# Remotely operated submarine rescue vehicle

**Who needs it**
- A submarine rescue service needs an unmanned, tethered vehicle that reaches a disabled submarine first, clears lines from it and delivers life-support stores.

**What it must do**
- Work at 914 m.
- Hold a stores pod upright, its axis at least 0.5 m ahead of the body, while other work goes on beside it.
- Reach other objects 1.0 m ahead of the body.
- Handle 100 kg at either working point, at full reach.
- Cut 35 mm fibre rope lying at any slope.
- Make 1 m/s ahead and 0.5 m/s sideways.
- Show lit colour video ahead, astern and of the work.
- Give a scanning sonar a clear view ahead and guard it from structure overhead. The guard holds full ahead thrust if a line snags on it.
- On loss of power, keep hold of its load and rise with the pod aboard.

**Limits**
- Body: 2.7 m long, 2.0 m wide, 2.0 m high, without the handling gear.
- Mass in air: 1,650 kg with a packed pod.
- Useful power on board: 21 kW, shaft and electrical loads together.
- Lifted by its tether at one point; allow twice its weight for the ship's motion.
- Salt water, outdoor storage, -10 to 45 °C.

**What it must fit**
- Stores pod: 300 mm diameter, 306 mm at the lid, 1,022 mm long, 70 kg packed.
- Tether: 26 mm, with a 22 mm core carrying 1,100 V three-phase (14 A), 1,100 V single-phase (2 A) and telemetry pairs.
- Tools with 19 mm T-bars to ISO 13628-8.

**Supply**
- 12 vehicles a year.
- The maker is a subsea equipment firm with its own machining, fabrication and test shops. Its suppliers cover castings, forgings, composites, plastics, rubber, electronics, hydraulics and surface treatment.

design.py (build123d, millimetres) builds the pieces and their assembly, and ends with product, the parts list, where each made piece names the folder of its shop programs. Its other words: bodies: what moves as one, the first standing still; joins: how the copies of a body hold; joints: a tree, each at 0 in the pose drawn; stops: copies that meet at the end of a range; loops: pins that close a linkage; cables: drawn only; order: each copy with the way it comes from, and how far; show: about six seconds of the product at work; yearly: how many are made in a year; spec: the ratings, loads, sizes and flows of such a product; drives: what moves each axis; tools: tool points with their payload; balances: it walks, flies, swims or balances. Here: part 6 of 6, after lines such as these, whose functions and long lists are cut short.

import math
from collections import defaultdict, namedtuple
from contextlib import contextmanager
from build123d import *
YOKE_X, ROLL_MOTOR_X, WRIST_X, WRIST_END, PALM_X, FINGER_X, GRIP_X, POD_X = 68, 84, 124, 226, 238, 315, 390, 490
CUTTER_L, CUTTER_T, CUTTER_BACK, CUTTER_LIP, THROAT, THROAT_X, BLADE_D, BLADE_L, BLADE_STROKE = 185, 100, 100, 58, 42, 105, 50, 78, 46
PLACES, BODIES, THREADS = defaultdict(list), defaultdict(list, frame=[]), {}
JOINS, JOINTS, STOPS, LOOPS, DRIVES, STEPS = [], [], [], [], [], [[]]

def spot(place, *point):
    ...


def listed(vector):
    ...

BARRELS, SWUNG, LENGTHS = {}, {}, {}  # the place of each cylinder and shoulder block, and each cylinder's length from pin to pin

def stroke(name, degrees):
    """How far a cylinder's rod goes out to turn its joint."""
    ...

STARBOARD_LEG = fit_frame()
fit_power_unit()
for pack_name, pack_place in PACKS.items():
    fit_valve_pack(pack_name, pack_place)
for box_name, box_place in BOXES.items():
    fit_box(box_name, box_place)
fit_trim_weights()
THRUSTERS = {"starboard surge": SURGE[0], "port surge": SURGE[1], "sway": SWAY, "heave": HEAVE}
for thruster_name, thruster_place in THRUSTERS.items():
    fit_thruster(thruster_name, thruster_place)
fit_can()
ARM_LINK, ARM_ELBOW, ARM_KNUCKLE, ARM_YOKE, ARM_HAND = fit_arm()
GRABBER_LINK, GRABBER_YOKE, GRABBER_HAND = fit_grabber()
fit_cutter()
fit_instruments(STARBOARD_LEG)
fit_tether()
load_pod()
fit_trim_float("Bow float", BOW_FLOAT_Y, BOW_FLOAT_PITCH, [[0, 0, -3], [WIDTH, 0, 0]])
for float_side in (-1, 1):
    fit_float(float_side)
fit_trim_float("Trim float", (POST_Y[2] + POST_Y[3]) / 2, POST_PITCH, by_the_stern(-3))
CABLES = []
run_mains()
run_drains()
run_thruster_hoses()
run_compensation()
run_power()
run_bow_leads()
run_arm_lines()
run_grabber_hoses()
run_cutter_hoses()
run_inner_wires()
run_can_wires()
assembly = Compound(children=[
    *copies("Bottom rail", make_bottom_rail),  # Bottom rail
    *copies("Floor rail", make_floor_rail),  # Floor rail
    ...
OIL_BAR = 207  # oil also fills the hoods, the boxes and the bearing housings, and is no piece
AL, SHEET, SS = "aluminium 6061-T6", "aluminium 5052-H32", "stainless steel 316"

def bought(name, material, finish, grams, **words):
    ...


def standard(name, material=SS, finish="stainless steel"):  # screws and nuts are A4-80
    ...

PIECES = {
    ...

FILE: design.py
    "Bend restrictor": bought("polyurethane bend restrictor for a 26 mm tether", "TPU", "black rubber", 450),
    "Union M10": bought("hose union M10 x 1 to 7/16-20 JIC, with bonded seal", SS, "stainless steel", 25),
    "Union M16": bought("hose union M16 x 1.5 to 3/4-16 JIC, with bonded seal", SS, "stainless steel", 70),
    "Plug M10": bought("screw plug M10 x 1, with bonded seal", SS, "stainless steel", 12),
    "Plug M16": bought("screw plug M16 x 1.5, with bonded seal", SS, "stainless steel", 40),
    "Sensor connector": bought("keyed subsea bulkhead connector M10 x 1, 8 poles, 50 V 1 A, with its plug", SS, "black rubber", 45),
    "Lamp connector": bought("keyed subsea bulkhead connector M12 x 1.5, 3 poles, 300 V 10 A, with its plug", SS, "black rubber", 65),
    "Bulkhead connector": bought("keyed subsea bulkhead connector M16 x 1.5, 6 poles, 300 V 10 A, with its plug", SS, "black rubber", 110),
    "Supply connector": bought("keyed subsea bulkhead connector M20 x 1.5, 3 poles of 600 V 25 A and 4 pairs, with its plug", SS, "black rubber", 180),
    "Trunk connector": bought("keyed subsea bulkhead connector M24 x 1.5, 24 poles, 600 V 10 A, with its plug", SS, "black rubber", 260),
    "Penetrator": bought("flanged high-voltage subsea cable penetrator 25, four M5, 3.3 kV 30 A, moulded on its lead, whose cores run through unbroken", SS, "black rubber", 330),
    "Hood relief valve": bought("subsea vent relief valve M16 x 1.5, opens at 1.5 bar, with O-ring", SS, "stainless steel", 55),
    "Bleed valve": bought("bleed valve M10 x 1, with O-ring and cap", SS, "stainless steel", 20),
    "Fill coupling": bought("self-sealing oil fill coupling ISO 7241 B, 1/4, M16 x 1.5, with O-ring and cap", SS, "stainless steel", 90),
    "Vent plug": bought("subsea vent plug M16 x 1.5, with a nose of 12 for two O-rings, for 400 bar from outside", SS, "stainless steel", 55),
    "Standoff M4x65": bought("hexagon standoff M4 x 65, stud 8", SS, "stainless steel", 21),
    "Standoff M4x15": bought("hexagon standoff M4 x 15, stud 6", SS, "stainless steel", 4),
    "Set screw with thread lock": standard("ISO4026 M6x12"),
    "Washer M16": standard("ISO7089 M16"),
    "Large washer M16": bought("large washer ISO7093 M16, 50 x 3, stainless", SS, "stainless steel", 41),
    "Nut M12": standard("ISO4032 M12"),
    "Lock nut M16": standard("ISO7040 M16"),
    **{piece: standard("ISO4762 " + piece.split()[1]) for piece in PLACES if piece.startswith("Screw M")},
    **{piece: standard("ORING " + piece.split()[1], "rubber NBR", "black rubber") for piece in PLACES if piece.startswith("O-ring")},  # all stand still; those in the glands are 90 Shore A
}
for piece_name, entry in PIECES.items():
    if "bought" not in entry:
        entry["folder"] = piece_name.lower().replace(" ", "_")
    if THREADS.get(piece_name):
        entry["threads"] = THREADS[piece_name]

AT_REST = dict.fromkeys([f"arm {axis}" for axis in ("swing", "shoulder", "elbow", "wrist pitch", "wrist yaw", "roll", "jaw")] + [f"grabber {axis}" for axis in ("swing", "shoulder", "elbow", "roll", "jaw")] + ["cutter", "camera pan", "camera tilt"], 0)
LOOKING = {**AT_REST, "arm elbow": -45, "camera pan": -40, "camera tilt": 25}
REACHING = {**LOOKING, "arm swing": -40, "arm shoulder": 15, "arm elbow": -84, "arm wrist pitch": -42, "arm wrist yaw": 42, "arm roll": 90, "camera pan": 25}
POSTING = {**REACHING, "arm wrist pitch": -7, "grabber swing": -16, "grabber shoulder": 13, "grabber elbow": -31, "grabber roll": -5, "cutter": BLADE_STROKE, "camera pan": -30}
LETTING_GO = {**POSTING, "arm jaw": 4, "grabber jaw": 12, "cutter": 0}
SHOW = [(LOOKING, 0.9), (REACHING, 1.3), (POSTING, 1.2), (LETTING_GO, 0.7), (LOOKING, 1.3), (AT_REST, 0.8)]


def by_rods(pose):
    return dict((name + " rod", stroke(name, value)) if name in LENGTHS else (name, value) for name, value in pose.items())


product = {
    "name": "Underwater ROV, a remotely operated submarine rescue vehicle",
    "yearly": 12,
    "pieces": PIECES,
    "bodies": dict(BODIES),
    "joins": JOINS,
    "joints": JOINTS,
    "stops": STOPS,
    "loops": LOOPS,
    "drives": DRIVES,
    "tools": [{"on": "Palm-1", "at": listed(spot(ARM_HAND, GRIP_X, 0, 0)), "payload_kg": 100}, {"on": "Palm-2", "at": listed(spot(GRABBER_HAND, POD_X, 0, 0)), "payload_kg": 100}],
    "balances": True,
    # Supply rails
    #   1100 V three-phase, 14 A: deck transformer, tether, termination box, motor.
    #   1100 V single-phase, 2 A: tether, termination box, transformer; from there 120 V, 18 A, through a 20 A fuse in each leg to the can.
    #   Both are fused and watched for earth faults on deck, and pass the boxes' walls in flanged penetrators that can't be unplugged. The can's insulation
    #   monitor watches the 120 V; its alarm drops the lamp relays, and goes up the tether to the deck contactors.
    #   Earth: the tether's earth core has a stud in each box and in the can, and runs on in the motor's lead to its case; a strap bonds that to the frame.
    #   120 V, 12.5 A: the can's fused relay block, to five lamps through the bow junction, and to the aft lamp by its own lead.
    #   24 V, 25 A: the can's power supply, to the fuse block. Each of its fourteen branches has an electronic fuse that the pilot can switch off, and a core of its own:
    #   5 A to each of the three packs, 1 A to the can's board, 2 A to the multiplexer, the sonar and the pan-and-tilt unit, 1 A to each of three cameras, the depth sensor,
    #   the altimeter, the compass and the insulation monitor. The bow trunk's 24 poles take five lamps, five of these branches, their returns, earth and five pairs.
    #   Oil, 207 bar, 45 l/min: pump, pressure filter, pressure header, the three packs and the relief valve side by side, tank header, return filter, reservoir.
    #   A thruster takes 15 l/min at 1.1 kN and 17 at full speed; where all that is asked passes the pump's flow, the controller scales the demands down together.
    #   Compensation, 0.7 bar over the sea: each compensator is charged by its coupling until oil runs from the bleed valves of its two housings; each hood and lid relieves at 1.5 bar.
    # Drivers and inputs: each board takes its commands over an RS-485 line of its own, in the lead that brings its 24 V.
    #   Thruster pack: four valves, two hoses to each thruster motor; its second connector takes the reservoir's level sensor.
    #   Arm pack: seven valves, for three cylinders, two vane actuators, the roll motor and the jaw; its second connector takes five potentiometers and the roll's encoder, each 0 to 5 V.
    #   Grabber pack: six valves and a spare, for two cylinders, the vane actuator, the roll motor, the clamp and the cutter; it is steered by rate, without sensors.
    #   Can's board: the lamp relays.
    #   The multiplexer takes three cameras, and eleven RS-485 lines: four boards, the fuse block, pan-and-tilt unit, sonar, depth sensor, altimeter, compass and
    #   insulation monitor. Its pairs run through both boxes and up the tether.
    # The stop button is on the pilot's console, and opens the deck contactors of both 1100 V rails. Without coil current the valves
    # centre, their check valves hold the arms, and the vehicle drifts up.
    "cables": CABLES,
    "order": STEPS[0],
    "show": [{"move": {**by_rods(pose), **dict.fromkeys(["pump", *THRUSTERS], 360 * k), "sonar": 60 * k}, "seconds": seconds} for k, (pose, seconds) in enumerate(SHOW, 1)],
    "spec": {"grams": 1510000, "depth_m": 914, "watts": 21000, "use": "outdoor, wet, salt water", "celsius": [-10, 45],  # 1,440 kg, and an estimated 70 kg of packed pod
             "bar": OIL_BAR, "loads": [{"in": copy, "bar": OIL_BAR} for copy in ("Cylinder barrel-1", "Wrist spindle-1", "Cutter barrel-1")]},
}
